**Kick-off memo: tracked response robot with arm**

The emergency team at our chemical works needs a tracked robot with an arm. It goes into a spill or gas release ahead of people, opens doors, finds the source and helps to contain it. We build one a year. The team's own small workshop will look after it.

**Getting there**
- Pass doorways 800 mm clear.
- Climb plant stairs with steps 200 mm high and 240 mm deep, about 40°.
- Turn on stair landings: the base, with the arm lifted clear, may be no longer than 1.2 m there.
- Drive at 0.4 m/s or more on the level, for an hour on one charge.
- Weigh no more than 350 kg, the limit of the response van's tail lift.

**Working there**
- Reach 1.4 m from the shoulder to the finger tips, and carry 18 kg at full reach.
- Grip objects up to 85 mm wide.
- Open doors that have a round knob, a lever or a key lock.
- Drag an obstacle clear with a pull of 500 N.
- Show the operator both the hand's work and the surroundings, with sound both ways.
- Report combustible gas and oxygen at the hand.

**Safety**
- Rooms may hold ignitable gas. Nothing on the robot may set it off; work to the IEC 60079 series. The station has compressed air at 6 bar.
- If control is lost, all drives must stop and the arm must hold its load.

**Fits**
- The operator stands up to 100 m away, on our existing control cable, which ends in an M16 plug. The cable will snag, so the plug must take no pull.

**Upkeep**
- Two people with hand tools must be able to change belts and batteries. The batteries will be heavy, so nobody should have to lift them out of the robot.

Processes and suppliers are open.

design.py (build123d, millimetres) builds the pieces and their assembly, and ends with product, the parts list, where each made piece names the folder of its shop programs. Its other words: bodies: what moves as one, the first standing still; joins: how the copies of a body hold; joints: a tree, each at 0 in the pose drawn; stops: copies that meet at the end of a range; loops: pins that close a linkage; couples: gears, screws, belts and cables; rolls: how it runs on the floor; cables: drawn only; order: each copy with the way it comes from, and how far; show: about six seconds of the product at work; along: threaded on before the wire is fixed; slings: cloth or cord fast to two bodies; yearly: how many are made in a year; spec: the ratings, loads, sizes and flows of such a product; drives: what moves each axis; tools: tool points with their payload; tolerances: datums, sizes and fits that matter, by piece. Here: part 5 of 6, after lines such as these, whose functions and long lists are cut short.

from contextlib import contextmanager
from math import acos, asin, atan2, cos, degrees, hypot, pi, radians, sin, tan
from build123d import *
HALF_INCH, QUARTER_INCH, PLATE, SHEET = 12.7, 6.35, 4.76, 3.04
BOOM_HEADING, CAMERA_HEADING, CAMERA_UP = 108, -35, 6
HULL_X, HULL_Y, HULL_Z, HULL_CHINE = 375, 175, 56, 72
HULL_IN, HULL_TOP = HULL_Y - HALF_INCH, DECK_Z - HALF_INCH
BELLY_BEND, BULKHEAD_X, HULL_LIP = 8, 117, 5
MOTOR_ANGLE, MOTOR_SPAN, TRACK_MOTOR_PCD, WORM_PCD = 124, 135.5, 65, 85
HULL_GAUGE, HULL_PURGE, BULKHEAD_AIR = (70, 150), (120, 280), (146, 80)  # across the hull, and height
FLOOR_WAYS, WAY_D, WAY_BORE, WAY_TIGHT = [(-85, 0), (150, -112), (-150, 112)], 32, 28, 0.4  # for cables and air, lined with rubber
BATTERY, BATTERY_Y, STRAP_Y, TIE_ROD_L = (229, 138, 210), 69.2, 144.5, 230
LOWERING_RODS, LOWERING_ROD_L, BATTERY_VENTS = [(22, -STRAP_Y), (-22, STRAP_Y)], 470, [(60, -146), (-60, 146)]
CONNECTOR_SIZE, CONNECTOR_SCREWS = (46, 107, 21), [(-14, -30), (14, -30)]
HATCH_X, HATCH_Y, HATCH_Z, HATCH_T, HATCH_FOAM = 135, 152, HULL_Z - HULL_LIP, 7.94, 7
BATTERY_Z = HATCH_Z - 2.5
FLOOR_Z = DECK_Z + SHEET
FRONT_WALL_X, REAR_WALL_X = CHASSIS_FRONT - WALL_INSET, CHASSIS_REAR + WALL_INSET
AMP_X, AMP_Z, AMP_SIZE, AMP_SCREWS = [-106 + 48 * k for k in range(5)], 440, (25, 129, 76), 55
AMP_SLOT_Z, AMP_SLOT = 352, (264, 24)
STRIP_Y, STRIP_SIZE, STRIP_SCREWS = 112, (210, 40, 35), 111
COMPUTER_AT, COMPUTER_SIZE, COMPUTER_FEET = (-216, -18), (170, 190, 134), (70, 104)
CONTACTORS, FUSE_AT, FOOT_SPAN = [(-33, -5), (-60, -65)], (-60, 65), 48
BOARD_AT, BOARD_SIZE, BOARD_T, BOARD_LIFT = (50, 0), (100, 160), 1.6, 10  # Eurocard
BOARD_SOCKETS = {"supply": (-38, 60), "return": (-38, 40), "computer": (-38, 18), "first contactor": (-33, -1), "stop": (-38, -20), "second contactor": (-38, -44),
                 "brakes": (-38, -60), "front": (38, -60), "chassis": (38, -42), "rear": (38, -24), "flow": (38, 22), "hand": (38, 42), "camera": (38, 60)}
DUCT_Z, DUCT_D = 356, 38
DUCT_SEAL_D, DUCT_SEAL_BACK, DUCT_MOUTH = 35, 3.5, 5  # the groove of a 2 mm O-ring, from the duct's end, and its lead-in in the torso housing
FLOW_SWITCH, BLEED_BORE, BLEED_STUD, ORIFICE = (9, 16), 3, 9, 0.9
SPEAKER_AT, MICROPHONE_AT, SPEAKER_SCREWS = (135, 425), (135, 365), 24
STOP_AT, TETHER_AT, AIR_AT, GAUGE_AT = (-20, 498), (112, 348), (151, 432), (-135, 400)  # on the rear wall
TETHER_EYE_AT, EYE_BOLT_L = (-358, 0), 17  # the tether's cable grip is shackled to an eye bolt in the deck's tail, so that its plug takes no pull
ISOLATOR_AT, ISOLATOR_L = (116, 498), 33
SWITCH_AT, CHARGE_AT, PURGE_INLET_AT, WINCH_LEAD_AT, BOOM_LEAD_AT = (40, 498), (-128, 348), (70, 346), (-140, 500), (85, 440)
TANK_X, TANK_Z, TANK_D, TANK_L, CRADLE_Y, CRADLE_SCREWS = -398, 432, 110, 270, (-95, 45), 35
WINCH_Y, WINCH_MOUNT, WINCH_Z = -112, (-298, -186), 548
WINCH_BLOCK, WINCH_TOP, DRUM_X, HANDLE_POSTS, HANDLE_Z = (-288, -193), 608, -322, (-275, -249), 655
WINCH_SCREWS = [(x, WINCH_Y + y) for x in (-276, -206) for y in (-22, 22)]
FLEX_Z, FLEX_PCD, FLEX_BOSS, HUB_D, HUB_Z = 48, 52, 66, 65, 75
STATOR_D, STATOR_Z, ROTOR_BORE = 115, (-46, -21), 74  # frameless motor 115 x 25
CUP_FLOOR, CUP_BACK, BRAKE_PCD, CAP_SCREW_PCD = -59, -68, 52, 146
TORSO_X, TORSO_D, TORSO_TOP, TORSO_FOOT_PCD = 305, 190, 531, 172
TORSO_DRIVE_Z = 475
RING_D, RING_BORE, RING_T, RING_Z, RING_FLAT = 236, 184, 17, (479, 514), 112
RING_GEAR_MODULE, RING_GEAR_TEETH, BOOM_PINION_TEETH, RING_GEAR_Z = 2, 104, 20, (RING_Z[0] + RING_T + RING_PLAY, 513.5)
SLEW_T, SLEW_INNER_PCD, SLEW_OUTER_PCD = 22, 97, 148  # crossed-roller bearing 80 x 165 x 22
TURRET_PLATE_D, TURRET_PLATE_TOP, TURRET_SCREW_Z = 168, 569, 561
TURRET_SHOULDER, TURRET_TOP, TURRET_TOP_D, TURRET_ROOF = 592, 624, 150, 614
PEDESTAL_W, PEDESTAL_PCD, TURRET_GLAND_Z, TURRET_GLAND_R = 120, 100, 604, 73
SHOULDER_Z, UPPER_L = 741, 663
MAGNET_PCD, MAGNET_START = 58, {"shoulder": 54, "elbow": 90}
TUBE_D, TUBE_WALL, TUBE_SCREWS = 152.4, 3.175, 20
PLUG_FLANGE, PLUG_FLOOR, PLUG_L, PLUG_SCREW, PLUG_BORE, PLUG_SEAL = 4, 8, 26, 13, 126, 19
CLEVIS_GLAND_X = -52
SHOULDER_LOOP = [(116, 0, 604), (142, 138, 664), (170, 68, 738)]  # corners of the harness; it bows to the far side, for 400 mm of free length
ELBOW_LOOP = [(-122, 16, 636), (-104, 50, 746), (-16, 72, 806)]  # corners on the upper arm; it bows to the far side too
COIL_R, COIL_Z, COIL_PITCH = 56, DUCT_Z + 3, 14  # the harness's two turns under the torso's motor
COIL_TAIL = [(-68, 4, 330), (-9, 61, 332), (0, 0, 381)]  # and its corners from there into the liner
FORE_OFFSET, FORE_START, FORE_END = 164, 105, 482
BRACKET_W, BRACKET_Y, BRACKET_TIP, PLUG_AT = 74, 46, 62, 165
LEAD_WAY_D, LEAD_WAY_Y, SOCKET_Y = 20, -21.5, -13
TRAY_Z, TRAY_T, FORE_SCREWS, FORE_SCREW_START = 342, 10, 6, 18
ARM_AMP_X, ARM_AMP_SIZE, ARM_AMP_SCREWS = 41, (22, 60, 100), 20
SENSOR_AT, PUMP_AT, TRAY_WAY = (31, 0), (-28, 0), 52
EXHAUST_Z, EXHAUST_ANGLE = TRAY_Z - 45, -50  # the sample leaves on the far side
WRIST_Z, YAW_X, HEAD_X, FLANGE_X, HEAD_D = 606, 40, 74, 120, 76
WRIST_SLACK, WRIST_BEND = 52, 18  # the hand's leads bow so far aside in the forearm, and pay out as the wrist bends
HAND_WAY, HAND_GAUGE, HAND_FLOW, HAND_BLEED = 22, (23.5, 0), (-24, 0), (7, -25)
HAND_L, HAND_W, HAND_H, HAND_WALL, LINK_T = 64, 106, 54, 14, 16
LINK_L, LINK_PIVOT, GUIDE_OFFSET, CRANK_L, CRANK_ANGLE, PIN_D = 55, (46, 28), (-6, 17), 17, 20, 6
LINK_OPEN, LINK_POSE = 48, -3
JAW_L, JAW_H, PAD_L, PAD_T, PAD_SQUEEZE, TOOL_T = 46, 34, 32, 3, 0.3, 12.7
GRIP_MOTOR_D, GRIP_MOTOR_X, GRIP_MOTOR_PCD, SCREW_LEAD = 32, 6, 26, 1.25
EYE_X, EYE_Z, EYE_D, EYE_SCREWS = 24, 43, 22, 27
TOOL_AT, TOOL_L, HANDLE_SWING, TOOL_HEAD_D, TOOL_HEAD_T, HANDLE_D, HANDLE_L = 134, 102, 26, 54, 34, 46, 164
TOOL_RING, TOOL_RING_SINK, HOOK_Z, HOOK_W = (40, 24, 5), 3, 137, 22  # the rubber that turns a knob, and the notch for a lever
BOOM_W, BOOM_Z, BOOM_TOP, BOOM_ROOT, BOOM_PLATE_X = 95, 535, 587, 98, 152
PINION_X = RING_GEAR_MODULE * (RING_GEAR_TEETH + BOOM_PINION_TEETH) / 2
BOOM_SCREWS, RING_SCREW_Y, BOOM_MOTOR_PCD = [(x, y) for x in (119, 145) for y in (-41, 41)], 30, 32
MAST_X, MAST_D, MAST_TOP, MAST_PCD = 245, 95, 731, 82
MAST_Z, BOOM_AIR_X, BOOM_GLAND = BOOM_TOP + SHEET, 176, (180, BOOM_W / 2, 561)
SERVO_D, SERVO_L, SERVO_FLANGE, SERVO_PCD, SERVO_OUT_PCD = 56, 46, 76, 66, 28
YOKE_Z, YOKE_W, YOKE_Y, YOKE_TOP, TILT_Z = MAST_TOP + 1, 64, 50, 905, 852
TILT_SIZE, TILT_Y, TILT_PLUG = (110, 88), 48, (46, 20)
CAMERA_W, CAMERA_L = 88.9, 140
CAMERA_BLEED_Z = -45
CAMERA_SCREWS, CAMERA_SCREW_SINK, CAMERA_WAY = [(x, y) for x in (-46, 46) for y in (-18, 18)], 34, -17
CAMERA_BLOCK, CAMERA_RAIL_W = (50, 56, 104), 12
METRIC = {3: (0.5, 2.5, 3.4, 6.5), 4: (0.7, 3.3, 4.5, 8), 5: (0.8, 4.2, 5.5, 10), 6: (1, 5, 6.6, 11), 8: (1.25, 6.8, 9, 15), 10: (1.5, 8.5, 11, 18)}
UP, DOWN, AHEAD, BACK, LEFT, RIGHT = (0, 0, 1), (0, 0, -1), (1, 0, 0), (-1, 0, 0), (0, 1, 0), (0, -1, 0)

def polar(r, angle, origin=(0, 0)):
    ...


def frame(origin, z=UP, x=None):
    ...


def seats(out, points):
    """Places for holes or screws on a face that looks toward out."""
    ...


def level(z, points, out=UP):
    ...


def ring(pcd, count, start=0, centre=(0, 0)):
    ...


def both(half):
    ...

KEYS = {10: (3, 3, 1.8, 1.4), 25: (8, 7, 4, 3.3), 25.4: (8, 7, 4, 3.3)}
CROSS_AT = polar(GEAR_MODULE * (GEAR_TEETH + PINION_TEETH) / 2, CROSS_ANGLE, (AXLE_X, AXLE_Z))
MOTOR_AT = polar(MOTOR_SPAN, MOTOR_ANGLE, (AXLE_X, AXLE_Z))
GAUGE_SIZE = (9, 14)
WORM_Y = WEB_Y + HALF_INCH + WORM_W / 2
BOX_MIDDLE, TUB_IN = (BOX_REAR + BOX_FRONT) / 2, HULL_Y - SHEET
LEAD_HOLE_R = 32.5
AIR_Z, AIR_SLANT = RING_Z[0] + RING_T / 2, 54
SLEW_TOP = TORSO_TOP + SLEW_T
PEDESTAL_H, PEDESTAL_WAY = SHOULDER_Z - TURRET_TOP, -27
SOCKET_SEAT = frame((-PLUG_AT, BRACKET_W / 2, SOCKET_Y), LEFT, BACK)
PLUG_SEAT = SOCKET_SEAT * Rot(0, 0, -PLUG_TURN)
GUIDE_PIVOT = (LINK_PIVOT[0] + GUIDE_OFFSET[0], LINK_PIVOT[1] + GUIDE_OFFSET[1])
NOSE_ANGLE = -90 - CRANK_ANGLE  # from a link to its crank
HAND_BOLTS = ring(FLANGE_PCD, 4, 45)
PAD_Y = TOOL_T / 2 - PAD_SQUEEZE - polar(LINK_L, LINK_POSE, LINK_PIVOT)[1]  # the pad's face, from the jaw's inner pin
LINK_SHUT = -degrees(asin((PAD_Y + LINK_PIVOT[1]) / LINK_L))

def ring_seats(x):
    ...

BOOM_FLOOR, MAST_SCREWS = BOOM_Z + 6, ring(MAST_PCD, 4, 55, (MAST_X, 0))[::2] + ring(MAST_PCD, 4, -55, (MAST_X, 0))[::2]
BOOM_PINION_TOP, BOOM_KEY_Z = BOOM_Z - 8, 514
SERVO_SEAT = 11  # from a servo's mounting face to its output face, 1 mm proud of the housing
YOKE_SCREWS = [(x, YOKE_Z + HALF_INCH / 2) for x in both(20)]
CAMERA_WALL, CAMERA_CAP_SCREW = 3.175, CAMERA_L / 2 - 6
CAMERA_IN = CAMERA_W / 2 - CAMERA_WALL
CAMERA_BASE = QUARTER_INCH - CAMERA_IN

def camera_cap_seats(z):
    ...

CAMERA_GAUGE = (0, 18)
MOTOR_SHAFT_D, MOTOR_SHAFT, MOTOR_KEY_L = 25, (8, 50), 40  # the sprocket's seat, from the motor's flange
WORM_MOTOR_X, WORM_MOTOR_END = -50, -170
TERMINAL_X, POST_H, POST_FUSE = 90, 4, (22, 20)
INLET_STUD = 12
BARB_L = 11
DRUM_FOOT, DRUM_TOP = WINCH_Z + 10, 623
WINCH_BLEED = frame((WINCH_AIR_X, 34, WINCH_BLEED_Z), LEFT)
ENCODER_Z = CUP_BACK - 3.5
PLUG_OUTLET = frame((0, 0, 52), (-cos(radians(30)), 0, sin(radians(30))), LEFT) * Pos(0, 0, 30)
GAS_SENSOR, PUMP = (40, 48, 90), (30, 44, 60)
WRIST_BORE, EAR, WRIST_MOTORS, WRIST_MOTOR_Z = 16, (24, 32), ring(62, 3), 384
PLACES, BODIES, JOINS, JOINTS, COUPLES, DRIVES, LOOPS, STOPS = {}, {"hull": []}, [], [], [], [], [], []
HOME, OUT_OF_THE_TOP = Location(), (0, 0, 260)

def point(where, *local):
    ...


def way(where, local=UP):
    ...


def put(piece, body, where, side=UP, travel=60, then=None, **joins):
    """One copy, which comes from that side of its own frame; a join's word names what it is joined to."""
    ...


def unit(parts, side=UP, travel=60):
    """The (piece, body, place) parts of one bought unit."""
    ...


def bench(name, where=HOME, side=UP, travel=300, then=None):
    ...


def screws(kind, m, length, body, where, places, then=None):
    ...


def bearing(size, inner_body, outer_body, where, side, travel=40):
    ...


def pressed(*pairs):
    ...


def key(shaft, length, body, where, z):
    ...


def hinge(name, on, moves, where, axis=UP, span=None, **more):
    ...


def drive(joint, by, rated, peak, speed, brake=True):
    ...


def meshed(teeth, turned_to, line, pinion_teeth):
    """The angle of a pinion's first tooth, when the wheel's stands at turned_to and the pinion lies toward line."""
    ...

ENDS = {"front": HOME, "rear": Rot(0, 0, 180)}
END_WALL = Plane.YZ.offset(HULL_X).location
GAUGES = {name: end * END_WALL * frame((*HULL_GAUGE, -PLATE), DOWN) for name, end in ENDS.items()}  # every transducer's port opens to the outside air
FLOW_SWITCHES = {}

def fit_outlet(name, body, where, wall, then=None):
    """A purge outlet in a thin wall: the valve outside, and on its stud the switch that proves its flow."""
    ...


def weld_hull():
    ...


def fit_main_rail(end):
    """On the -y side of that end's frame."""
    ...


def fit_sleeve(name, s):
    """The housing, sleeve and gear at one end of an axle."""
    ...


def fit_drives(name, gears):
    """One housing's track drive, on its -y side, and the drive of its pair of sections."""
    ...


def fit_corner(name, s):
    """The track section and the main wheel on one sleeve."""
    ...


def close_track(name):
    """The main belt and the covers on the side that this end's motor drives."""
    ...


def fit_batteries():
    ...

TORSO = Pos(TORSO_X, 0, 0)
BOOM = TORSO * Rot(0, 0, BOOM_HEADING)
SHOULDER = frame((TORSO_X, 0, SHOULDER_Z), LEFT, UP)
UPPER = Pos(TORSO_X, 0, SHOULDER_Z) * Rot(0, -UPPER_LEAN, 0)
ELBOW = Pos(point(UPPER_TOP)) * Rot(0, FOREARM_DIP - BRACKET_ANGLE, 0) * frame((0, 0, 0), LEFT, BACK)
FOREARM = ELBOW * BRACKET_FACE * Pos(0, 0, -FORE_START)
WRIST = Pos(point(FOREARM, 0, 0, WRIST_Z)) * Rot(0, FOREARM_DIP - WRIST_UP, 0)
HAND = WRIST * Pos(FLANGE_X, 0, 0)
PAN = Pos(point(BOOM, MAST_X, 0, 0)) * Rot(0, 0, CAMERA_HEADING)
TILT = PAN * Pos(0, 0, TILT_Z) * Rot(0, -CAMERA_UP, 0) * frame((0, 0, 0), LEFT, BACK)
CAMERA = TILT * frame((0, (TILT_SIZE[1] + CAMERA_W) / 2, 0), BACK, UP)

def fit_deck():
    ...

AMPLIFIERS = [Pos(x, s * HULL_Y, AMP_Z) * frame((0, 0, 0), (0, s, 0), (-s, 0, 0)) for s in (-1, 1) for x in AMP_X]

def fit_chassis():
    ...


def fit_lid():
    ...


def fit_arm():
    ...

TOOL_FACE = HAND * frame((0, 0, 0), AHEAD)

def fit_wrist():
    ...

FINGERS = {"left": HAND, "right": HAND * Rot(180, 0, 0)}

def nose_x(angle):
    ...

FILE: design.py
def fit_gripper():
    motor = TOOL_FACE * Pos(0, 0, GRIP_MOTOR_X)
    with bench("gripper", HAND, AHEAD, 35):
        body = put("Gripper body", "hand", HAND)
        case, screw = unit([("Grip motor", "hand", motor), ("Grip screw", "grip screw", motor)], DOWN, 70)
        screws("Cap screw", 3, 12, "hand", TOOL_FACE, level(HAND_WALL, [(0, y) for y in both(GRIP_MOTOR_PCD / 2)]))
        GAUGES["hand"] = TOOL_FACE * frame((*HAND_GAUGE, 0), DOWN)
        put("Transducer", "hand", GAUGES["hand"], UP, 6)
        FLOW_SWITCHES["hand"] = TOOL_FACE * frame((*HAND_FLOW, 0), DOWN)
        put("Stud flow switch", "hand", FLOW_SWITCHES["hand"], UP, 6)
        put("Hose barb", "hand", HAND * frame((0, 0, -HAND_WAY), BACK), UP, 6)
        put("Bleed valve", "hand", HAND * frame((*HAND_BLEED, -HAND_H / 2), DOWN), UP, 10)
        nut = put("Crosshead", "crosshead", HAND * Pos(nose_x(LINK_POSE), 0, 0), AHEAD, 40)
        for hand, side in FINGERS.items():
            for piece, link_body, pivot in (("Crank link", f"{hand} crank", LINK_PIVOT), ("Guide link", f"{hand} guide", GUIDE_PIVOT)):
                put(piece, link_body, side * Pos(*pivot, 0) * Rot(0, 0, LINK_POSE), (*polar(1, 90 - LINK_POSE), 0), 50)
                put("Dowel 6x50", "hand", side * Pos(*pivot, -25), UP, 60, press=body)
                hinge(link_body, "hand", link_body, side * Pos(*pivot, 0))
        clamp = HAND * frame((EYE_X, 0, HAND_H / 2), AHEAD)
        put("Camera clamp", "hand", clamp, LEFT, 10)
        screws("Button screw", 3, 12, "hand", clamp, seats(LEFT, [(x, 5, 0) for x in both(EYE_SCREWS)]))
        put("Hand camera", "hand", clamp * Pos(0, EYE_Z - HAND_H / 2, 0), UP, 40)
        screws("Set screw", 4, 4, "hand", clamp, seats(LEFT, [(0, EYE_Z - HAND_H / 2 + EYE_D / 2 + 4, 0)]))
    screws("Cap screw", 6, 25, "hand", TOOL_FACE, level(HAND_WALL, HAND_BOLTS))
    pads = []
    for hand, side in FINGERS.items():
        crank, guide, jaw = (f"{hand} {part}" for part in ("crank", "guide", "jaw"))
        tip = side * Pos(*polar(LINK_L, LINK_POSE, LINK_PIVOT), 0)
        with bench(jaw, tip, AHEAD, 25):
            finger = put("Jaw", jaw, tip)
            pads.append(put("Jaw pad", jaw, tip * frame((JAW_L - PAD_L / 2 - 1, PAD_Y, 0), LEFT), DOWN, 5, glue=finger))
        for at in ((0, 0), GUIDE_OFFSET):
            put("Dowel 6x32", jaw, tip * Pos(*at, -16), UP, 35, press=finger)
        hinge(jaw, crank, jaw, tip)
        LOOPS.append({"between": [guide, jaw], "at": point(tip, *GUIDE_OFFSET, 0), "axis": way(side)})
        LOOPS.append({"between": ["crosshead", crank], "type": "slot", "at": point(side, *polar(CRANK_L, LINK_POSE + NOSE_ANGLE, LINK_PIVOT), 0), "axis": way(side), "along": way(side, LEFT)})
    JOINTS.append({"name": "gripper", "type": "slide", "on": "hand", "moves": "crosshead", "at": point(HAND, nose_x(LINK_POSE), 0, 0), "axis": way(HAND, AHEAD),
                   "range": [round(nose_x(a) - nose_x(LINK_POSE), 2) for a in (LINK_SHUT, LINK_OPEN)]})
    hinge("grip screw", "hand", "grip screw", motor)
    COUPLES.append({"follows": "grip screw", "drive": "gripper", "ratio": -360 / SCREW_LEAD, "between": [screw, nut]})
    STOPS.append({"joint": "gripper", "at": JOINTS[-2]["range"][0], "between": pads})
    drive("gripper", (case, screw), 1100, 1400, 3.4)

    tool = HAND * frame((TOOL_AT, 0, 0), RIGHT, DOWN)
    handle = tool * frame((TOOL_L, 0, -TOOL_T / 2 - 6), (*polar(1, -HANDLE_SWING), 0), UP)
    with bench("door tool", HAND, AHEAD, 45):
        shank = put("Tool shank", "door tool", tool)
        cup = put("Tool handle", "door tool", handle, BACK, 15)
        put("Tool ring", "door tool", handle * Pos(0, 0, HANDLE_L - TOOL_RING_SINK), UP, 5, glue=cup)
        screws("Button screw", 8, 25, "door tool", tool, level(TOOL_T / 2, [(TOOL_L, 0)]))
    JOINTS.append({"name": "door tool", "type": "slide", "on": "hand", "moves": "door tool", "at": point(tool), "axis": way(HAND, AHEAD), "range": [0, 45],
                   "loose": True, "holds_by": [pads[1], shank]})


def fit_boom():
    motor = BOOM * Pos(PINION_X, 0, BOOM_FLOOR)
    spindle = BOOM * Pos(PINION_X, 0, 0) * Rot(0, 0, meshed(RING_GEAR_TEETH, -BOOM_HEADING, 0, BOOM_PINION_TEETH))
    mast = BOOM * Pos(MAST_X, 0, 0)
    with bench("boom", BOOM, AHEAD, 40):
        put("Boom", "boom", BOOM)
        boom_motor = unit([("Boom motor", "boom", motor), ("Boom motor shaft", "boom pinion", spindle)], UP, 95)
        screws("Flat screw", 3, 10, "boom", BOOM, level(BOOM_Z, ring(BOOM_MOTOR_PCD, 4, 45, (PINION_X, 0)), DOWN))
        key(10, 22, "boom pinion", spindle, BOOM_KEY_Z)
        pinion = put("Boom pinion", "boom pinion", spindle, DOWN, 32)
        screws("Set screw", 4, 4, "boom pinion", spindle, seats(AHEAD, [(5 - KEYS[10][2] + KEYS[10][1] + 4, 0, BOOM_PINION_TOP - 6)]))
        put("Gland M12", "boom", BOOM * frame(BOOM_GLAND, LEFT), UP, 12)
        put("Boom plate", "boom", BOOM, DOWN, 45)
        put("Boom cover", "boom", BOOM, UP, 10)
        screws("Cap screw", 5, 65, "boom", BOOM, level(MAST_Z, BOOM_SCREWS))
        put("Mast", "boom", mast, UP, 10)
        screws("Cap screw", 5, 60, "boom", BOOM, level(BOOM_Z + 6, MAST_SCREWS, DOWN))
    screws("Cap screw", 5, 30, "boom", BOOM, ring_seats(BOOM_PLATE_X - 21))
    hinge("boom", "hull", "boom", TORSO * Pos(0, 0, RING_Z[1]), UP, (-120 - BOOM_HEADING, 120 - BOOM_HEADING))
    hinge("boom pinion", "boom", "boom pinion", motor)
    COUPLES.append({"follows": "boom pinion", "drive": "boom", "ratio": RING_GEAR_TEETH / BOOM_PINION_TEETH, "between": [pinion, "Ring gear-1"]})
    drive("boom", boom_motor, 40, 60, 20)  # the worm holds it, not a brake

    seat = Pos(0, 0, YOKE_Z - SERVO_SEAT)
    pan = unit([("Servo", "boom", mast * seat), ("Servo output", "yoke", PAN * seat)], UP, 60)
    screws("Cap screw", 4, 12, "boom", mast * seat, level(6, ring(SERVO_PCD, 4, 45)))
    base = put("Yoke base", "yoke", PAN, UP, 10)
    put("Grommet", "yoke", PAN * Pos(0, 0, YOKE_Z + HALF_INCH), UP, 10, press=base)
    screws("Cap screw", 4, 16, "yoke", PAN, level(YOKE_Z + HALF_INCH - 4.7, ring(SERVO_OUT_PCD, 4, 45)))
    cheeks = [PAN * frame((0, s * YOKE_Y, 0), (0, s, 0), (-s, 0, 0)) for s in (1, -1)]
    with bench("camera head", HOME, UP, 60):
        housing = put("Tilt housing", "camera", TILT)
        put("Grommet", "camera", TILT * frame((0, -TILT_SIZE[1] / 2, CAMERA_WAY), RIGHT), UP, 10, press=housing)
        seat = TILT * Pos(0, 0, YOKE_Y - SERVO_SEAT)
        tilt = unit([("Servo", "camera", seat), ("Servo output", "yoke", cheeks[0] * Pos(0, TILT_Z, -SERVO_SEAT))], UP, 60)
        screws("Cap screw", 4, 12, "camera", seat, level(6, ring(SERVO_PCD, 4, 45)))
        inner, outer = bearing("608", "yoke", "camera", TILT * Pos(0, 0, -TILT_Y), DOWN, 10)
        screws("Set screw", 6, 6, "camera", TILT, level(-TILT_Y, [TILT_PLUG], DOWN))
        put("Camera housing", "camera", CAMERA, LEFT, 10)
        fit_outlet("camera", "camera", CAMERA * frame((0, CAMERA_W / 2, CAMERA_BLEED_Z), LEFT), CAMERA_WALL, way(CAMERA, (0, 0, -40)))
        for z, _ in CAMERA_SCREWS[::2]:
            put("Camera rail", "camera", CAMERA * frame((0, -CAMERA_IN, z), LEFT), (0, -z / abs(z), 0), 40)
        put("Boom camera", "camera", CAMERA, UP, 130)
        screws("Cap screw", 5, 70, "camera", TILT, seats(RIGHT, [(x, CAMERA_SCREW_SINK - TILT_SIZE[1] / 2, z) for x, z in CAMERA_SCREWS]))
        bezel = put("Camera bezel", "camera", CAMERA, UP, 15)
        put("Window", "camera", CAMERA * Pos(0, 0, CAMERA_L / 2 + 3), UP, 8, glue=bezel)
        back = CAMERA * Rot(0, 180, 0)
        with bench("camera back", back, UP, 20):
            put("Camera back", "camera", back)
            GAUGES["camera"] = back * frame((*CAMERA_GAUGE, CAMERA_L / 2), DOWN)
            put("Transducer", "camera", GAUGES["camera"], UP, 15)
        screws("Button screw", 4, 10, "camera", CAMERA, camera_cap_seats(CAMERA_CAP_SCREW) + camera_cap_seats(-CAMERA_CAP_SCREW))
        put("Servo cheek", "yoke", cheeks[0], UP, 10)
        screws("Button screw", 4, 12, "yoke", cheeks[0], level(QUARTER_INCH, ring(SERVO_OUT_PCD, 4, 45, (0, TILT_Z))))
        cheek = put("Idle cheek", "yoke", cheeks[1], UP, 10)
        pin = put("Dowel 8x16", "yoke", cheeks[1] * Pos(0, TILT_Z, QUARTER_INCH - 16), UP, 18, press=cheek)
    pressed((inner, pin), (outer, housing))
    for where in cheeks:
        screws("Flat screw", 5, 16, "yoke", where, level(QUARTER_INCH, YOKE_SCREWS))
    hinge("pan", "boom", "yoke", PAN * Pos(0, 0, YOKE_Z), UP, (-170, 170))
    hinge("tilt", "yoke", "camera", TILT, DOWN, (-80 - CAMERA_UP, 80 - CAMERA_UP))
    drive("pan", pan, 4, 11, 45, False)
    drive("tilt", tilt, 4, 11, 45, False)


weld_hull()
for end_name, end_frame in ENDS.items():
    put("Transducer", "hull", GAUGES[end_name], UP, 6, OUT_OF_THE_TOP)
    fit_outlet(end_name, "hull", end_frame * END_WALL * Pos(*HULL_PURGE, 0), PLATE, OUT_OF_THE_TOP)
    fit_main_rail(end_frame)
for end_name in ENDS:
    fit_drives(end_name, [fit_sleeve(end_name, s) for s in (-1, 1)])
    for s in (-1, 1):
        fit_corner(end_name, s)
for end_name in ENDS:
    close_track(end_name)
fit_deck()
fit_chassis()
fit_batteries()
fit_lid()
fit_arm()
fit_wrist()
fit_gripper()
fit_boom()

# ------------------------------------------------------------------ cables

# Rails
#   24 V, 125 A: two batteries in series, 150 A fuse on the post, battery connector, fuse block, isolator, two solid-state contactors in series, bus bars of both
#   terminal strips. Every lead of this rail, those between the strips too, is one core of 25 mm2.
#   Each branch has a blade fuse there: 25 A for each 2.5 mm2 lead to the ten amplifiers in the side boxes (two leads for a track) and for the arm harness.
#   24 V, 7 A: fuse block, key switch, the safety board and its own fuse. The board switches it to the computer, to the contactors' inputs and to the brake rail
#   (three joints at 0.67 A, two tracks at 0.4 A, three wrist motors at 0.2 A). 24 V, 15 A: charging socket, blocking diode, fuse block; the socket's pins are dead.
#   12 V, 1 A and 5 V, 2 A: from the computer to both strips, for cameras, encoders and microphone. 5 V, 0.1 A: from the safety board, for transducers and flow switches.
# Drivers: one amplifier a motor, on the computer's command bus. Each switches its own motor's brake from the brake rail, and sets it when it trips.
#   From the strips run four motor leads (35 A and 17 A) through the deck to the track and section motors, each with its brake and encoder cores;
#   the torso lead (3 x 1.5 mm2, 13 A), and a lead for that motor's brake and encoder;
#   the torso harness, which winds and unwinds in two turns under the torso's motor, rises through its hollow shaft and parts in the turret into
#   the shoulder lead (3 x 1.5 mm2, brake and encoder) and the arm harness, round shoulder and elbow to the elbow's socket. Of the socket's nineteen 7.5 A contacts
#   eight carry 24 V, four a pole, and eleven the command bus (2), brake rail, 12 V, video (2), the hand's transducer (5 V, signal and a return of its own)
#   and its flow switch (2).
#   The amplifier in the forearm drives the elbow (13 A), the three wrist motors (4 A), the gripper (1 A) and the pump, and reads their encoders and the gas sensor;
#   the boom harness, to the boom, pan and tilt motors (1.7 A), the camera, its transducer and its flow switch; the winch lead (4 A).
#   The encoders of all joints count turns without power, so that every axis knows its angle at the start.
# Interlock: the key wakes only the safety board. After 20 minutes with all seven flow switches closed, which the strips join in series, and 250 Pa at all five
#   transducers, it switches the computer on. If any room falls below that, all but the board goes dead until the next purge.
#   Each of the stop button's two contacts cuts one contactor, and the second the brake rail too. The board reads the voltage between the contactors,
#   and won't arm the drives if one of them has failed shorted. The computer's control loop sends a heartbeat of 100 Hz; 0.1 s without an edge cuts the drives.
#   A stop or a lost heartbeat stays latched until the computer arms them anew. With the board's 5 V lost, every output is off.
#   Speaker, microphone and the tether's socket go to the computer.
# Air, at 500 Pa: tank, regulator, hose, chassis. From there through the floor to both drive housings and the battery bay; through the slots to the side boxes;
#   through the lid to the winch; and through the duct to the torso, whose liner leads on to turret, shoulder drum, idle plate, upper tube, idle plate, elbow drum,
#   forearm, bellows and wrist head, and whose slanted hole leads to the lower bush's groove, boom, mast, pan servo, hose, tilt housing and camera.
#   Straightening the wrist draws 1.2 l into the bellows in 4 s; the way through the arm acts as 35 mm2, and keeps the hand above the outside pressure meanwhile.
# Purge: shop air at 6 bar through the inlet at the rear, whose restrictor passes 42 l/min, 840 l for 105 l of rooms. A valve is opened at the far end of every
#   way, behind a flow switch that is set for five changes of its rooms: gripper 5.5 l/min, each drive housing (which the battery bay's air crosses too) 4.5,
#   each side box 3, winch and boom camera 0.5. All of it crosses the chassis, whose own valve lets the rest out. The relief valve passes the whole flow at 850 Pa.
#   The batteries' gas leaves by hoses through their tray.
# Sample: gripper's nose, barb, hose, pump, gas sensor, and out through the forearm's wall.
# Heat: the amplifiers lie on the chassis walls and the forearm's plug, and each motor on the metal of its housing; a pressurised room has no vents.

CABLES = []


def cable(d, *legs, bend=None, finish="black rubber"):
    """Each leg is a body, a frame and corners (x, y, z) or (x, y, z, radius) in that frame; the corners are rounded."""
    spots = [(body, Vector(point(where, *spot[:3])), spot[3] if spot[3:] else bend or 4 * d) for body, where, *corners_ in legs for spot in corners_]
    owners, p, radii = zip(*spots)
    ways = [(b - a).normalized() for a, b in zip(p, p[1:])]
    room = [(b - a).length for a, b in zip(p, p[1:])]
    need = [0, *(r * tan(radians(u.get_angle(v)) / 2) for r, u, v in zip(radii[1:], ways, ways[1:])), 0]
    stations = [(owners[0], p[0], ways[0])]
    for k in range(1, len(p) - 1):
        cut = need[k] * min(1, room[k - 1] / (need[k - 1] + need[k] + 1e-9), room[k] / (need[k] + need[k + 1] + 1e-9))
        for spot, heading in ((p[k] - ways[k - 1] * cut, ways[k - 1]), (p[k] + ways[k] * cut, ways[k])):
            if (spot - stations[-1][1]).length > 0.5 and (spot - p[-1]).length > 0.5:
                stations.append((owners[k], spot, heading))
    stations.append((owners[-1], p[-1], ways[-1]))
    CABLES.append({"d": d, "finish": finish, "through": [[body, [round(v, 2) for v in spot], [round(v, 4) for v in heading]] for body, spot, heading in stations]})


def lead(d, *spots, where=HOME, **more):
    cable(d, ("hull", where, *spots), **more)


def arch(d, a, b, top, **more):
    """Up from one terminal, over and down to the other."""
    lead(d, a, (*a[:2], top), (*b[:2], top), b, **more)


RED, GREY, HOSE = "#a01818 rubber", "grey rubber", "#3a6ea8 plastic"
STRIP_TOP, STRIP_OUT = FLOOR_Z + STRIP_SIZE[2], STRIP_Y + STRIP_SIZE[1] / 2
PLUG_Z, COMPUTER_FACE = AMP_Z - AMP_SIZE[1] / 2 - 3, COMPUTER_AT[0] + COMPUTER_SIZE[0] / 2 - 1
FUSE_TOP, CONTACTOR_TOP, FLOW_LEAD = FLOOR_Z + 26, FLOOR_Z + 30, (FLOW_SWITCH[0] + BLEED_BORE) / 4
TRACK_AMPLIFIERS = (3, 6)  # their leads are doubled


def socket(name):
    x, y = BOARD_SOCKETS[name]
    return (BOARD_AT[0] + x, BOARD_AT[1] + y, FLOOR_Z + BOARD_LIFT + BOARD_T)


def on_strip(x, s):
    return (x, s * STRIP_Y, STRIP_TOP)


def on_contactor(k, x, y):
    return (CONTACTORS[k][0] + x, CONTACTORS[k][1] + y, CONTACTOR_TOP)


def from_flow_switch(name, run=12):
    return ("hull", FLOW_SWITCHES[name], (FLOW_LEAD, 0, FLOW_SWITCH[1]), (FLOW_LEAD, 0, FLOW_SWITCH[1] + run))

def wire_supply():
    lid, (way_x, _) = BATTERY_Z + BATTERY[2], FLOOR_WAYS[0]
    post, pole, mouth, loop = lid + POST_H + 4.5, lid + QUARTER_INCH + CONNECTOR_SIZE[2] / 2, CONNECTOR_SIZE[1] / 2, lid + 34
    lead(9, (TERMINAL_X, -BATTERY_Y, post), (TERMINAL_X, BATTERY_Y, post), finish=RED)
    lead(9, (-TERMINAL_X, BATTERY_Y - POST_FUSE[0] / 2, pole), (-TERMINAL_X, 20, pole), (-68, -30, pole), (-68, -95, pole), (-11, -95, pole), (-11, -mouth, pole), finish=RED)
    lead(9, (-TERMINAL_X, -BATTERY_Y, post), (-TERMINAL_X, -125, pole), (11, -125, pole), (11, -mouth, pole))
    for s, top, end, finish in ((1, 400, (FUSE_AT[0] - 10, FUSE_AT[1] + 8, FUSE_TOP), RED), (-1, 405, on_strip(way_x, -1), "black rubber")):
        far, side, back = 132 - s * 11, 99 - s * 11, s * 11 - 71  # the loop lets the tray down to the floor
        lead(9, (s * 11, mouth, pole), (s * 11, far, pole + 4), (side, far, loop), (side, back, loop), (20, back, loop), (-30, s * 7, loop), (way_x, s * 7, loop), (way_x, s * 7, top),
             (*end[:2], top), end, bend=27, finish=finish)
    for x, y in BATTERY_VENTS:
        lead(4, (x, 0.8 * y, lid), (x, 0.8 * y, lid + 18), (x, y, lid + 18), (x, y, HATCH_Z + BARB_L), finish=HOSE)
    (y, z), back, under = ISOLATOR_AT, REAR_WALL_X + ISOLATOR_L, 484
    fuse, first = (FUSE_AT[0] + 13, FUSE_AT[1] + 1, FUSE_TOP), on_contactor(0, 8, -12)
    lead(9, fuse, (*fuse[:2], under), (-150, y - 9, under), (-230, y - 9, z), (back, y - 9, z), finish=RED)
    lead(9, (back, y + 9, z), (-230, y + 9, z), (-150, y + 9, under), (first[0], y + 9, under), (*first[:2], under), first, finish=RED)
    arch(9, on_contactor(0, -8, 12), on_contactor(1, 8, 12), 394, finish=RED)
    arch(9, on_contactor(1, -6, 8), on_strip(CONTACTORS[1][0] - 6, -1), 402, finish=RED)
    for x, finish in ((-36, RED), (-14, "black rubber")):
        arch(9, on_strip(x, -1), on_strip(x, 1), 408, finish=finish)
    arch(5, on_strip(4, -1), on_strip(4, 1), 400, finish=GREY)  # the brake rail, and the flow switches' loop
    for s, start in ((1, (FUSE_AT[0] + 13, FUSE_AT[1] + 9, FUSE_TOP)), (-1, socket("supply"))):
        y, z = SWITCH_AT[0] + s * 5, SWITCH_AT[1]
        lead(3, start, (*start[:2], z), (-120, y, z), (REAR_WALL_X + 26, y, z), finish=RED)
    (y, z), fuse = CHARGE_AT, (FUSE_AT[0] - 3, FUSE_AT[1] - 10, FUSE_TOP)
    lead(3.5, (REAR_WALL_X + 12, y + 3, z), (-280, y + 3, z), (-200, y + 6, 436), (-104, y + 6, 436), (-104, fuse[1], 436), (*fuse[:2], 436), fuse, finish=RED)
    lead(3.5, (REAR_WALL_X + 12, y - 3, z), (-280, y - 3, z), (-200, y - 3, 400), (-104, y + 4, 400), (-104, y + 4, STRIP_TOP))
    arch(3, on_strip(-3, 1), socket("return"), 378)
    arch(3, socket("first contactor"), on_contactor(0, 14, 4), 372, finish=GREY)
    arch(3, socket("second contactor"), on_contactor(1, 14, -12), 372, finish=GREY)
    x, y, z = socket("computer")
    lead(5, (x, y, z), (x, y, 420), (COMPUTER_FACE, y - 14, 420), finish=GREY)
    for s, card, x, top in ((-1, -50, -48, 446), (1, 33, -56, 430)):  # supply of the sensors, and their signals
        lead(7, (COMPUTER_FACE, card, top), (x, card, top), (x, s * STRIP_Y, top), on_strip(x, s), finish=GREY)
    for k, where in enumerate(AMPLIFIERS):
        x, y, _ = point(where)
        s = y / HULL_Y
        for out, z, finish in ((20, AMP_SLOT_Z + 2, "black rubber"), (40, AMP_SLOT_Z - 6, RED)):
            for dx in both(3.1) if k in TRACK_AMPLIFIERS else (0,):
                lead(6, (x + dx, s * (HULL_Y + out), PLUG_Z), (x + dx, s * (HULL_Y + out), z), (x + dx, s * STRIP_OUT, z), finish=finish)
    for s, card in ((-1, -89), (1, 53)):
        bus, gap = s * (HULL_Y + 58), (AMP_X[0] + AMP_X[1]) / 2
        lead(3, (COMPUTER_FACE, card, 425), (gap, card, 425), (gap, s * (HULL_Y - 18), 425), (gap, s * (HULL_Y - 8), AMP_SLOT_Z + 6), (gap, bus - s * 30, AMP_SLOT_Z + 6),
             (AMP_X[0] - 22, bus - s * 26, AMP_SLOT_Z + 10), (AMP_X[0] - 22, bus, PLUG_Z - 1.5), (AMP_X[-1], bus, PLUG_Z - 1.5), finish=GREY)


def wire_base():
    x, y = FLOOR_WAYS[1]
    for name, end in ENDS.items():
        lead(8, on_strip(90, -1), (90, -STRIP_Y - 6, 392), (x + 3, y - 6, 392), (x + 3, y - 6, 290), (138, y - 6, 250), (138, y - 6, 105), (138, WORM_Y, 105),
             (CROSS_AT[0] + WORM_MOTOR_X - 34, WORM_Y, 105), where=end)
        lead(11, on_strip(68, -1), (68, -STRIP_Y, 412), (x + 1, y + 7, 412), (x + 1, y + 7, 290), (136, y + 7, 250), (136, y + 7, 125), (150, 80, 125), (150, 80, MOTOR_AT[1] - 35), where=end)
        wall, (across, z) = BULKHEAD_X + QUARTER_INCH + 3, HULL_GAUGE
        start = socket(name)
        cable(3, ("hull", HOME, start, (*start[:2], 465 if name == "rear" else 375)),
              ("hull", end, (x - 9, y - 1, 465 if name == "rear" else 375), (x - 9, y - 1, 290), (wall, y - 1, 270), (wall, y - 1, z), (wall, across - 30, z),
               (wall + 60, across, z), (HULL_X - PLATE - GAUGE_SIZE[1], across, z)), finish=GREY)
        over, (across, _) = HULL_TOP - 3.5, HULL_PURGE
        cable(2, from_flow_switch(name), ("hull", end, (335, across, over), (185, across, over), (185, y + 1, over), (x + 22, y + 1, over - 12), (x + 10, y + 1, over - 12),
                                          (x + 10, y + 1, 345), (x + 10, y + 18, 372), (80, y + 18, 372), (80, y + 14, STRIP_TOP)), finish=GREY)
    for s in (-1, 1):
        x, y, z = point(FLOW_SWITCHES[f"side box {s + 2}"], 0, 0, FLOW_SWITCH[1] + 22)
        cable(2, from_flow_switch(f"side box {s + 2}", run=22), ("hull", HOME, (x, y, AMP_SLOT_Z - 4), (x, s * STRIP_Y, AMP_SLOT_Z - 4), (BOX_MIDDLE - s * STRIP_SIZE[0] / 2, s * STRIP_Y, AMP_SLOT_Z - 4)), finish=GREY)
    for s in (-1, 1):  # the winch's flow switch has a wire to each strip; the others' leads are twisted pairs
        x, y, z = point(FLOW_SWITCHES["winch"], s * FLOW_LEAD, 0, FLOW_SWITCH[1])
        lead(2, (x, y, z), (x, y, 472), (-100, s * (STRIP_Y - 10), 472), (-100, s * (STRIP_Y - 10), STRIP_TOP), finish=GREY)
    start, wall, (y, z) = socket("chassis"), REAR_WALL_X + PLATE + GAUGE_SIZE[1], GAUGE_AT
    lead(3, start, (*start[:2], 478), (wall + 30, y, 478), (wall + 30, y, z), (wall, y, z), finish=GREY)
    (x, y, z), (button, top) = socket("stop"), STOP_AT
    for k in (-3, -1, 1, 3):  # a pair for each contact
        lead(2.5, (x, y + 2 * k, z), (x, y + 2 * k, top), (REAR_WALL_X + 26, button + 2 * k, top), finish=RED)
    for name, x, s in (("flow", 50, 1), ("hand", 60, 1), ("camera", 72, 1), ("brakes", 46, -1)):
        arch(3, socket(name), on_strip(x, s), 384 if s > 0 else 378, finish=GREY)
    for (y, z), card, top, wall in ((SPEAKER_AT, 13, 442, FRONT_WALL_X), (MICROPHONE_AT, -7, 432, FRONT_WALL_X - 7)):
        for dz in both(1.5):
            lead(2, (COMPUTER_FACE, card, top + dz), (110, card, top + dz - 12), (135, y, z + dz), (wall, y, z + dz), finish=GREY)
    y, z = TETHER_AT
    lead(5, (REAR_WALL_X + 12, y, z), (-270, y, z), (-200, y, 420), (-200, COMPUTER_AT[1] + COMPUTER_SIZE[1] / 2, 420), finish=GREY)
    y, z = WINCH_LEAD_AT
    lead(5, on_strip(-111, -1), (-111, -STRIP_Y, z - 60), (-111, y, z), (REAR_WALL_X - 45, y, z), (REAR_WALL_X - 45, y, WINCH_Z + 5), (DRUM_X - 22, y + 8, WINCH_Z + 5))
    lead(3, (*polar(26.5, 64, (DRUM_X, WINCH_Y)), DRUM_TOP - 9), (*polar(5.5, 64, (HANDLE_POSTS[0], WINCH_Y)), DRUM_TOP - 9), finish="steel")  # the winch line
    lead(18, (TANK_X + 26, *AIR_AT), (REAR_WALL_X + 8, *AIR_AT), finish=HOSE)  # from the regulator, 15 inside


def cartridge_tails(body, where):
    """From the motor's lead, through the cup's slot, to brake and encoder."""
    under = STATOR_Z[0] - 6
    cable(2.5, (body, where, (-STATOR_D / 2, -3.5, -30), (-65.5, -3.5, -30), (-65.5, -3.5, under), (-30, -3.5, under)), bend=8, finish=GREY)
    cable(2.5, (body, where, (-STATOR_D / 2, 3.5, -30), (-65.5, 3.5, -30), (-65.5, 3.5, under), (-LEAD_HOLE_R + 1, 0, under), (-LEAD_HOLE_R + 1.6, 0, ENCODER_Z + 1)), bend=8, finish=GREY)


def wire_arm():
    rise, cup, split, aside = TORSO_X - LEAD_HOLE_R, TORSO_DRIVE_Z + CUP_FLOOR, TURRET_PLATE_TOP + 5, -9
    lead(5, on_strip(24, -1), (24, -STRIP_Y, 410), (60, aside, 410), (140, aside, DUCT_Z + 6), (rise - 22, aside, DUCT_Z + 6), (rise, 0, DUCT_Z + 22), (rise, 0, cup + 1), (TORSO_X - 43, 0, cup + 11))
    lead(3, on_strip(32, -1), (32, -STRIP_Y, 400), (66, aside - 3, 400), (140, aside - 2, DUCT_Z), (rise - 16, aside - 2, DUCT_Z), (rise + 6, aside + 3, DUCT_Z + 20),
         (rise + 6, aside + 3, TORSO_DRIVE_Z + ENCODER_Z), finish=GREY)
    lead(2.5, (TORSO_X - 43, 6, cup + 11), (TORSO_X - 43, 6, cup + 3), (rise + 3, 6, cup + 3), bend=8, finish=GREY)
    coil = [(*polar(COIL_R / cos(radians(22.5)), 180 - 45 * k), COIL_Z - COIL_PITCH * k / 8, COIL_R if k else 36) for k in range(16)]
    cable(12, ("hull", HOME, on_strip(20, 1), (20, STRIP_Y, 404), (40, 14, 404), (130, 5, COIL_Z)), ("hull", TORSO, *coil[:8]), ("turret", TORSO, *coil[8:], *COIL_TAIL, (0, 0, split)), bend=36)
    cable(8, ("turret", TORSO, (0, 0, split), (0, 0, split + 12), (0, PEDESTAL_WAY, TURRET_TOP - 4), (0, PEDESTAL_WAY, SHOULDER_Z - STATOR_D / 2)), bend=24)
    cartridge_tails("turret", SHOULDER)
    cable(10, ("turret", TORSO, (0, 0, split), (0, 0, TURRET_GLAND_Z, 30), (-110, 0, TURRET_GLAND_Z), *[(x - TORSO_X, y, z, 45) for x, y, z in SHOULDER_LOOP]),
          ("upper arm", UPPER, (CLEVIS_GLAND_X, 0, 62), (CLEVIS_GLAND_X, 0, UPPER_L - 68), *[(*corner, 110) for corner in ELBOW_LOOP]),
          ("forearm", ELBOW * PLUG_SEAT * PLUG_OUTLET, (0, 0, 60, 110), (0, 0, 0)), bend=36)

    def from_socket(x, y):
        """A core group leaves the socket's back, down through the bracket."""
        return ("forearm", ELBOW * SOCKET_SEAT, (x, y, -8), (x, y, -78))

    face, top, below, above = ARM_AMP_X - ARM_AMP_SIZE[0] / 2, FORE_START + PLUG_FLOOR + ARM_AMP_SIZE[2], TRAY_Z - 110, TRAY_Z + 25
    cable(7, from_socket(4, 3), ("forearm", FOREARM, (-10, 0, 165), (face, 0, 165)), bend=21)
    cable(8, ("forearm", FOREARM, (face, 21, 126)), ("forearm", ELBOW, (-PLUG_AT, 0, -21), (-STATOR_D / 2, 0, LEAD_WAY_Y - 3)))
    cartridge_tails("forearm", ELBOW)
    for start, (x, y), (to_x, to_y) in ((-18, (4, -TRAY_WAY), (33, -22)), (-26, (-4, -TRAY_WAY), (-14, -48.5)), (26, (-4, TRAY_WAY), (-14, 48.5))):
        cable(5, ("forearm", FOREARM, (ARM_AMP_X + x, start, top), (ARM_AMP_X + x, start, top + 14), (x, y, below + 40), (x, y, above), (to_x, to_y, WRIST_MOTOR_Z + 40)))
    cable(3, ("forearm", FOREARM, (ARM_AMP_X, 0, top), (ARM_AMP_X, 0, TRAY_Z - GAS_SENSOR[2])), finish=GREY)
    cable(3, ("forearm", FOREARM, (face, 20, top - 10), (PUMP_AT[0], 14, top - 10), (PUMP_AT[0], 14, TRAY_Z - PUMP[2])), finish=GREY)

    def through_wrist(x, y):
        return (("forearm", FOREARM, (x - WRIST_SLACK, y, below - x, WRIST_BEND), (x, y, below - x, WRIST_BEND), (x, y, WRIST_Z - 40)), ("wrist cross", WRIST, (-16, -y, x + 1)), ("wrist head", WRIST, (YAW_X + 24, -y, x)))

    motor_back = GRIP_MOTOR_X - 34
    cable(4.5, ("forearm", FOREARM, (face, 11, top - 30), (-WRIST_SLACK, 11, top - 30)), *through_wrist(0, 3), ("hand", HAND, (motor_back, -3, 0)))
    cable(3, from_socket(-5, 4), *through_wrist(4, -1), ("hand", HAND, (motor_back, 0, HAND_WAY), (EYE_X, 0, HAND_WAY), (EYE_X, 0, EYE_Z - EYE_D / 2 + 1)), bend=9, finish=GREY)
    cable(2.5, from_socket(-5, -3), *through_wrist(1, -5), ("hand", HAND, (motor_back - 2, HAND_GAUGE[0], 0), (-GAUGE_SIZE[1], HAND_GAUGE[0], 0)), finish=GREY)
    cable(2, from_socket(-8, 0.5), *through_wrist(-4.3, 2.8), ("hand", HAND, (motor_back - 2, HAND_FLOW[0] + 3, 0), (-FLOW_SWITCH[1], HAND_FLOW[0] + 3, 0)), finish=GREY)
    cable(4, ("forearm", FOREARM, (PUMP_AT[0] + 8, 0, TRAY_Z - PUMP[2]), (PUMP_AT[0] + 8, 0, below + 20), (PUMP_AT[0] + 8, -30, below + 20), (-4, -30, below + 50), (-4, -2, below + 80)),
          ("forearm", FOREARM, (-4, -2, WRIST_Z - 40)), *through_wrist(-4, -2)[1:], ("hand", HAND, (motor_back, 0, -HAND_WAY), (-BARB_L, 0, -HAND_WAY)), finish=HOSE)  # the sample line
    cable(4, ("forearm", FOREARM, (PUMP_AT[0] + PUMP[0] / 2, 16, TRAY_Z - 30), (SENSOR_AT[0] - GAS_SENSOR[0] / 2, 16, TRAY_Z - 30)), finish=HOSE)
    exhaust = [(SENSOR_AT[0], -GAS_SENSOR[1] / 2), polar(SENSOR_AT[0] / cos(radians(EXHAUST_ANGLE)), EXHAUST_ANGLE), polar(TUBE_D / 2, EXHAUST_ANGLE)]
    cable(4, ("forearm", FOREARM, *[(x, y, EXHAUST_Z) for x, y in exhaust]), finish=HOSE)


def wire_boom():
    y, z = BOOM_LEAD_AT
    servo = YOKE_Z - SERVO_SEAT - SERVO_L
    low, high, drop, split, (gland, _, inlet) = 405, 462, polar(124, 42), 28, BOOM_GLAND
    # a loop round the torso housing pays out as the boom turns
    cable(6.5, ("hull", HOME, on_strip(40, 1), (40, STRIP_Y, z), (110, y, z), (226, y, z)),
          ("hull", TORSO, *[(*polar(108, a), h) for a, h in ((105, low + 12), (78, low), (52, low), (22, low), (22, high), (52, high), (82, high), (112, high))]),
          ("boom", BOOM, (*drop, high), (*drop, inlet), (gland, 100, inlet), (gland, split, inlet)))
    lane = 16  # beside the boom's motor
    cable(3, ("boom", BOOM, (gland - 2, split, inlet), (gland - 2, lane, inlet), (PINION_X + 14, lane, inlet)))
    cable(3, ("boom", BOOM, (gland, split, inlet + 3), (gland, lane, inlet + 3), (MAST_X + 10, lane - 4, inlet + 3), (MAST_X + 10, lane - 4, MAST_Z + 10), (MAST_X + 18, 0, servo - 30), (MAST_X + 18, 0, servo)))
    bottom, yoke_top = -TILT_SIZE[1] / 2, YOKE_Z + HALF_INCH

    def over_the_tilt(x, y):
        """From the yoke's grommet to the tilt housing's."""
        return (("yoke", PAN, (x, y, yoke_top - 4), (x, y, yoke_top + 17 + x), (-56 + x, y, yoke_top + 17 + x), (-56 + x, y + CAMERA_WAY, yoke_top + 46 - x)),
                ("camera", TILT, (x, bottom - 18 + x, CAMERA_WAY + y), (x, bottom + 6, CAMERA_WAY + y)))

    for y, end in ((1.6, (0, -16, YOKE_Y - SERVO_SEAT - SERVO_L - 1.5)), (-1.6, (0, CAMERA_WALL + QUARTER_INCH - bottom, CAMERA_WAY - 2))):
        cable(3, ("boom", BOOM, (gland + 2, split, inlet - 2 + y), (gland + 2, lane, inlet - 2 + y), (MAST_X - 22, lane, inlet - 2 + y)), ("boom", PAN, (1.7, y, inlet - 2 + y), (1.7, y, servo)),
              *over_the_tilt(1.7, y), ("camera", TILT, end), finish=GREY)
    cable(4, *over_the_tilt(-1.7, 0), bend=13, finish=HOSE)
    cable(2.5, ("camera", GAUGES["camera"], (0, 0, GAUGE_SIZE[1]), (0, 0, CAMERA_L / 2 - 52)), finish=GREY)
    beside, floor = -CAMERA_BLOCK[0] / 2 - 8, CAMERA_BASE - QUARTER_INCH / 2
    cable(2, ("camera", FLOW_SWITCHES["camera"], (-FLOW_SWITCH[0] / 2, 0, FLOW_SWITCH[1] - 4), (beside, 0, FLOW_SWITCH[1] - 4)),
          ("camera", CAMERA, (beside, floor, 0), (CAMERA_WAY - 3.5, floor, 0)), finish=GREY)  # into the camera's lead
    cable(4, ("boom", BOOM, (RING_FLAT, 0, AIR_Z), (BOOM_AIR_X, 0, AIR_Z), (BOOM_AIR_X, 0, BOOM_FLOOR)), finish=HOSE)


wire_supply()
wire_base()
wire_arm()
wire_boom()

# ------------------------------------------------------------------ pieces

ALLOY, BENDING, TOUGH, STEEL, STAINLESS = "aluminium 6061-T6", "aluminium 5052-H32", "aluminium 7075-T6", "alloy steel 42CrMo4", "stainless steel 303"
MADE = [
    (ALLOY, "aluminium", "Drive web, Battery bar, Axle housing, Shaft cap, Main wheel, Drive cover, Plain cover, Tip wheel, Hub cap, Rail bracket, Rail post, Duct, Tank cradle, Winch handle, "
     "Output cap, Motor cup, Torso housing, Boom ring, Turret, Shoulder housing, Elbow housing, Drive plate, Shoulder plate, Elbow plate, Clevis, Upper tube, Forearm tube, Forearm plug, "
     "Sensor tray, Wrist collar, Gripper body, Jaw, Tool shank, Tool handle, Boom plate, Boom, Boom cover, Mast, Yoke base, Servo cheek, Idle cheek, Camera housing, Camera bezel, Camera back, Liner bush, Ring tie, "
     "Camera rail"),
    (ALLOY, "#3a3a3c paint", "Hull side, Bulkhead, Deck cleat, Battery tray, Deck, Section arm, Service cover"),
    (ALLOY, "black paint", "Tilt housing, Camera clamp"),
    (ALLOY, "white paint", "Chassis rim, Lid, Box flange, Air manifold, Winch mount"),
    (BENDING, "#3a3a3c paint", "Hull belly"),
    (BENDING, "white paint", "Chassis tub, Front wall, Rear wall, Side box, Box plate"),
    (BENDING, "aluminium", "Tool holder, Web shim, Port cover"),
    (TOUGH, "aluminium", "Output hub, Rotor shaft, Turret plate, Crank link, Guide link, Middle axle"),
    (STEEL, "blackened steel", "Section sleeve, Section gear, Section pinion, Cross shaft, Drive axle, Drive hub, Ring gear, Boom pinion, Sleeve spacer, Wheel spacer, Tip spacer, "
     "Idler eccentric, Seal collar"),
    (STAINLESS, "stainless steel", "Tip axle, Roller axle, Key tool"),
    ("stainless steel 304", "stainless steel", "Bearing retainer"),
    ("phosphor bronze", "bronze", "Crosshead, Boom bush"),
    ("acetal (POM)", "black plastic", "Section roller, Middle roller"),  # antistatic grade
    ("acetal (POM)", "white plastic", "Liner guide"),
    ("HDPE", "black plastic", "Section rail, Main rail"),  # antistatic grade
    ("rubber NBR", "black rubber", "Lid gasket, Jaw pad, Service gasket, Tool ring"),
    ("foam", "black rubber", "Tray gasket, Box gasket, Deck gasket"),  # closed-cell neoprene
    ("rubber CR", "black rubber", "Bellows"),  # antistatic grade
    ("FR4", "green plastic", "Safety board"),
]


def thread(d, places, length, male=False, pitch=None):
    return [{"male": male, "d": d, "pitch": pitch or METRIC[d][0], "from": point(p), "to": point(p, 0, 0, -length)} for p in places]


def stud(d, length, pitch=None):
    return thread(d, [HOME], length, True, pitch)


def bought(name, finish, grams, threads=None, material=None):
    return {"bought": name, "finish": finish, "grams": grams, **({"threads": threads} if threads else {}), **({"material": material} if material else {})}


TRACK_MOTOR = "brushless motor with planetary gearhead, 24 V 800 W, 45:1, 95 N m, with brake and encoder"
SECTION_MOTOR = "brushless motor with worm gearhead, 24 V 400 W, 420:1, 225 N m, self-locking, with absolute multi-turn encoder"
STRAIN_WAVE = "strain wave reducer component set size 40, 160:1"
JOINT_MOTOR = "frameless brushless motor 115 x 25, 24 V 300 W, 5 N m"
JOINT_BRAKE = "permanent-magnet brake 60 x 30, on without power, 24 V 16 W, 7 N m"
ENCODER = "absolute multi-turn magnetic ring encoder 5 V, motor and output track"
SLEWING = "crossed roller bearing 80 x 165 x 22, sealed"
WRIST_UNIT = "three-axis wrist actuator with three brushless motors 24 V 90 W, brakes and absolute encoders"
GRIP_MOTOR = "brushless motor 32 mm with gearhead, 24 V 25 W, 1.2 N m, with M8 spindle and encoder"
BOOM_MOTOR = "brushless motor with worm gearhead, 24 V 40 W, 8 N m, self-locking, with absolute multi-turn encoder"
SERVO = "hollow-shaft brushless servo actuator 24 V 20 W, 100:1, 4 N m, with absolute encoder"
FLOW_SENSOR = "flow switch for air with reed contact, set from 0.5 to 6 l/min"
WINCH = "brushless motor with worm gearhead and winch drum, 24 V 100 W, 600 N"
BOUGHT = {
    "Washer": {"bought": "ISO7089 M10"}, "Nut": {"bought": "ISO4032 M6"}, "Tie rod": {"bought": f"ROD M6x{TIE_ROD_L}"}, "O-ring": {"bought": "ORING 143x2.5"},
    "Lock nut": {"bought": "ISO7040 M6"}, "Lowering rod": {"bought": f"ROD M6x{LOWERING_ROD_L}"}, "Boom O-ring": {"bought": "ORING 183.5x2"},
    "Duct O-ring": {"bought": f"ORING {DUCT_SEAL_D}x2"},
    **{f"Dowel {size}": {"bought": f"ISO2338 {size}"} for size in ("6x32", "6x40", "6x50", "8x16", "8x24", "8x40", "8x80", "10x24")},
    **{f"Gland M{size}": {"bought": f"GLAND M{size}", "finish": "black plastic"} for size in (12, 16)},
    "Gland M25": bought("cable gland M25 x 1.5", "black plastic", 15, stud(25, 8, 1.5)),
    "Grommet": bought("rubber grommet 12 x 8", "black rubber", 0.5, material="rubber CR"),
    "Floor grommet": bought("rubber sleeve grommet 32 x 28", "black rubber", 4, material="rubber CR"),
    "Slot edging": bought("rubber edging strip for 3 mm sheet, cut to length", "black rubber", 5, material="rubber CR"),
    "Wide washer": bought("washer ISO 7094 M10, 34 x 11 x 3", "stainless steel", 19),
    "Sleeve seal": bought("radial shaft seal 58 x 80 x 8", "black rubber", 30, material="rubber NBR"),
    "Locknut M40": bought("self-locking bearing nut KM8 M40x1.5", "steel", 85, thread(40, level(9, [(0, 0)]), 9, pitch=1.5)),
    "Axle bush": bought("wrapped bronze bush 30 x 34 x 20", "bronze", 35, material="phosphor bronze"),
    "Axle sprocket": bought("hardened duplex sprocket ISO 08B-2, 30 teeth, hexagon bore 1 inch", "steel", 1280),
    "Motor sprocket": bought("hardened duplex sprocket ISO 08B-2, 14 teeth, bore 25 with keyway", "steel", 410),
    "Chain": bought("duplex roller chain ISO 08B-2, 44 links", "blackened steel", 750),
    "Idler sprocket": bought("hardened duplex idler sprocket ISO 08B-2, 13 teeth, with oiled bronze bush 28", "steel", 210),
    "Main belt": bought("cleated antistatic rubber track belt 70 mm, T20 teeth, aramid cords", "#2a2a2a rubber", 3600, material="rubber NR"),
    "Section belt": bought("cleated antistatic rubber section belt 70 mm, T20 teeth, aramid cords", "#2a2a2a rubber", 3000, material="rubber NR"),
    "Track motor": bought(TRACK_MOTOR, "black paint", 5200, thread(6, level(0, ring(TRACK_MOTOR_PCD, 4)), 14)),
    "Track motor shaft": bought(TRACK_MOTOR, "steel", 200, thread(10, level(MOTOR_SHAFT[1] - 0.5, [(0, 0)]), 20)),
    "Section motor": bought(SECTION_MOTOR, "grey paint", 5900, thread(8, level(0, ring(WORM_PCD, 4, 45)), 15)),
    "Worm wheel": bought(SECTION_MOTOR, "steel", 580),
    "Battery": bought("sealed lead battery 12 V 55 Ah, 22NF, with central degassing", "dark grey plastic", 17500, thread(6, level(BATTERY[2] + POST_H, [(x, 0) for x in both(TERMINAL_X)]), 12)),
    "Post fuse": bought("battery terminal fuse 58 V 150 A, M6", "black plastic", 35, stud(6, 9)),
    "Battery connector": bought("two-pole battery connector 120 A, mated pair", "grey plastic", 150),
    "Amplifier": bought("brushless servo amplifier 24 V, 40 A, 80 A peak, with brake output", "black paint", 300, thread(4, level(0, [(0, y) for y in both(AMP_SCREWS)], DOWN), 8)),
    "Arm amplifier": bought("five-axis brushless servo amplifier 24 V, one axis 15 A and 30 A peak, four 5 A, with brake outputs and analogue inputs", "black paint", 280,
                            thread(4, level(0, [(0, y) for y in both(ARM_AMP_SCREWS)], DOWN), 10)),
    "Computer": bought("card-cage computer 24 V 60 W with processor, motion, analogue, video and tether cards", "aluminium", 3800),
    "Contactor": bought("solid-state contactor 24 V 150 A", "black plastic", 130),
    "Isolator": bought("sealed battery isolator switch 24 V 150 A, 22 mm, with key", "#b01818 plastic", 110, thread(22, level(8, [(0, 0)]), 8 + PLATE, True, 1)),
    "Terminal strip": bought("terminal strip with bus bars and a blade fuse for each branch, 72 ways, 24 V 125 A", "grey plastic", 520),
    "Main fuse": bought("fuse block 32 V: 125 A for the drives, 10 A for the controls, 15 A and a blocking diode for charging", "black plastic", 70),
    "Standoff": bought("hexagon standoff M3x10, male and female", "brass", 2, thread(3, level(-SHEET, [(0, 0)]), 8 - SHEET, True) + thread(3, level(BOARD_LIFT, [(0, 0)]), 6)),
    "Speaker": bought("sealed speaker 8 ohm 3 W", "black plastic", 70),
    "Microphone": bought("sealed panel microphone 5 V, M12", "black plastic", 12, stud(12, 7, 1.5)),
    "Transducer": bought("pressure transducer 0 to 1 kPa, 5 V, M5 port", "stainless steel", 5, stud(5, 4)),
    "Tether socket": bought("sealed tether socket, M16", "blackened steel", 50, stud(16, 12, 1.5)),
    "Tether eye": bought("eye bolt DIN 580 M10", "zinc steel", 110, stud(10, EYE_BOLT_L)),
    "Charging socket": bought("sealed charging socket 24 V 15 A, M16, with cap", "blackened steel", 50, stud(16, 12, 1.5)),
    "Purge valve": bought("ball valve M10 with lever", "black plastic", 30, stud(10, 8)),
    "Bleed valve": bought("needle valve M5, bore 3, with knurled knob", "stainless steel", 7, stud(5, BLEED_STUD)),
    "Flow switch": bought(f"{FLOW_SENSOR}, M5 female", "brass", 6, thread(5, level(0, [(0, 0)], DOWN), 8)),
    "Stud flow switch": bought(f"{FLOW_SENSOR}, M5 male", "brass", 7, stud(5, 4)),
    "Purge inlet": bought("air coupling M12 with check valve", "stainless steel", 70, stud(12, INLET_STUD, 1.5) + thread(5, level(-INLET_STUD, [(0, 0)], DOWN), 6)),
    "Restrictor": bought("precision orifice M5, bore 0.9", "brass", 2, stud(5, 4)),
    "Hose barb": bought("hose barb M5 for 4 mm hose", "brass", 2, stud(5, 4)),
    "Door key": bought("long-necked cylinder key, cut for the site's lock", "brass", 11, material="brass C360"),
    "Relief valve": bought("relief valve M16, opens at 700 Pa, 50 l/min at 850 Pa", "black plastic", 30, stud(16, 9, 1.5)),
    "Key switch": bought("sealed key switch 22 mm, 24 V 10 A", "black plastic", 45, stud(22, 14, 1)),
    "Stop button": bought("emergency stop button 22 mm, 24 V 6 A, two break contacts", "#b01818 plastic", 45, stud(22, 14, 1)),
    "Panel nut": bought("panel nut M22x1", "black plastic", 1.2, thread(22, level(4, [(0, 0)]), 4, pitch=1)),
    "Air tank": bought("air cylinder 1.7 l, 15.2 MPa", "dark grey paint", 2300, thread(18, level(TANK_L / 2 + 12, [(0, 0)]), 14, pitch=1.5)),
    "Regulator": bought("two-stage air regulator with shut-off, fill valve and burst disc, 15.2 MPa to 500 Pa, 100 l/min", "aluminium", 450, stud(18, 12, 1.5)),
    "Winch": bought(WINCH, "aluminium", 1700, thread(6, level(WINCH_Z, [(x, y - WINCH_Y) for x, y in WINCH_SCREWS], DOWN), 15) + thread(5, [WINCH_BLEED], BLEED_STUD + 2)),
    "Winch drum": bought(WINCH, "grey paint", 400),
    "Circular spline": bought(STRAIN_WAVE, "steel", 720),
    "Flexspline": bought(STRAIN_WAVE, "steel", 400, thread(8, level(FLEX_Z, ring(FLEX_PCD, 8)), 13)),
    "Wave generator": bought(STRAIN_WAVE, "steel", 580),
    "Stator": bought(JOINT_MOTOR, "copper", 890), "Rotor": bought(JOINT_MOTOR, "steel", 180),
    "Brake": bought(JOINT_BRAKE, "blackened steel", 330), "Brake disc": bought(JOINT_BRAKE, "steel", 50),
    "Encoder head": bought(ENCODER, "green plastic", 10), "Encoder ring": bought(ENCODER, "steel", 8),
    "Angle ring": bought("magnet ring for the output angle encoder", "steel", 60, thread(4, level(11, ring(MAGNET_PCD, 3)), 4)),
    "Liner": bought("stainless precision tube 19 x 1, cut to length", "stainless steel", 79, material="stainless steel 304"),
    "Input seal": bought("radial shaft seal 45 x 55 x 6", "black rubber", 9, material="rubber NBR"),
    "Output seal": bought("radial shaft seal 70 x 85 x 8", "black rubber", 24, material="rubber NBR"),
    "Wave spring": {**bought("wave spring washer 36.5 x 30 x 0.4, free height 3, 60 N at 1.5", "steel", 1, material="spring steel"), "flexible": True},
    "Slewing ring outer": bought(SLEWING, "steel", 1450),
    "Slewing ring inner": bought(SLEWING, "steel", 1160, thread(5, level(SLEW_TOP, ring(SLEW_INNER_PCD, 10)), SLEW_T)),
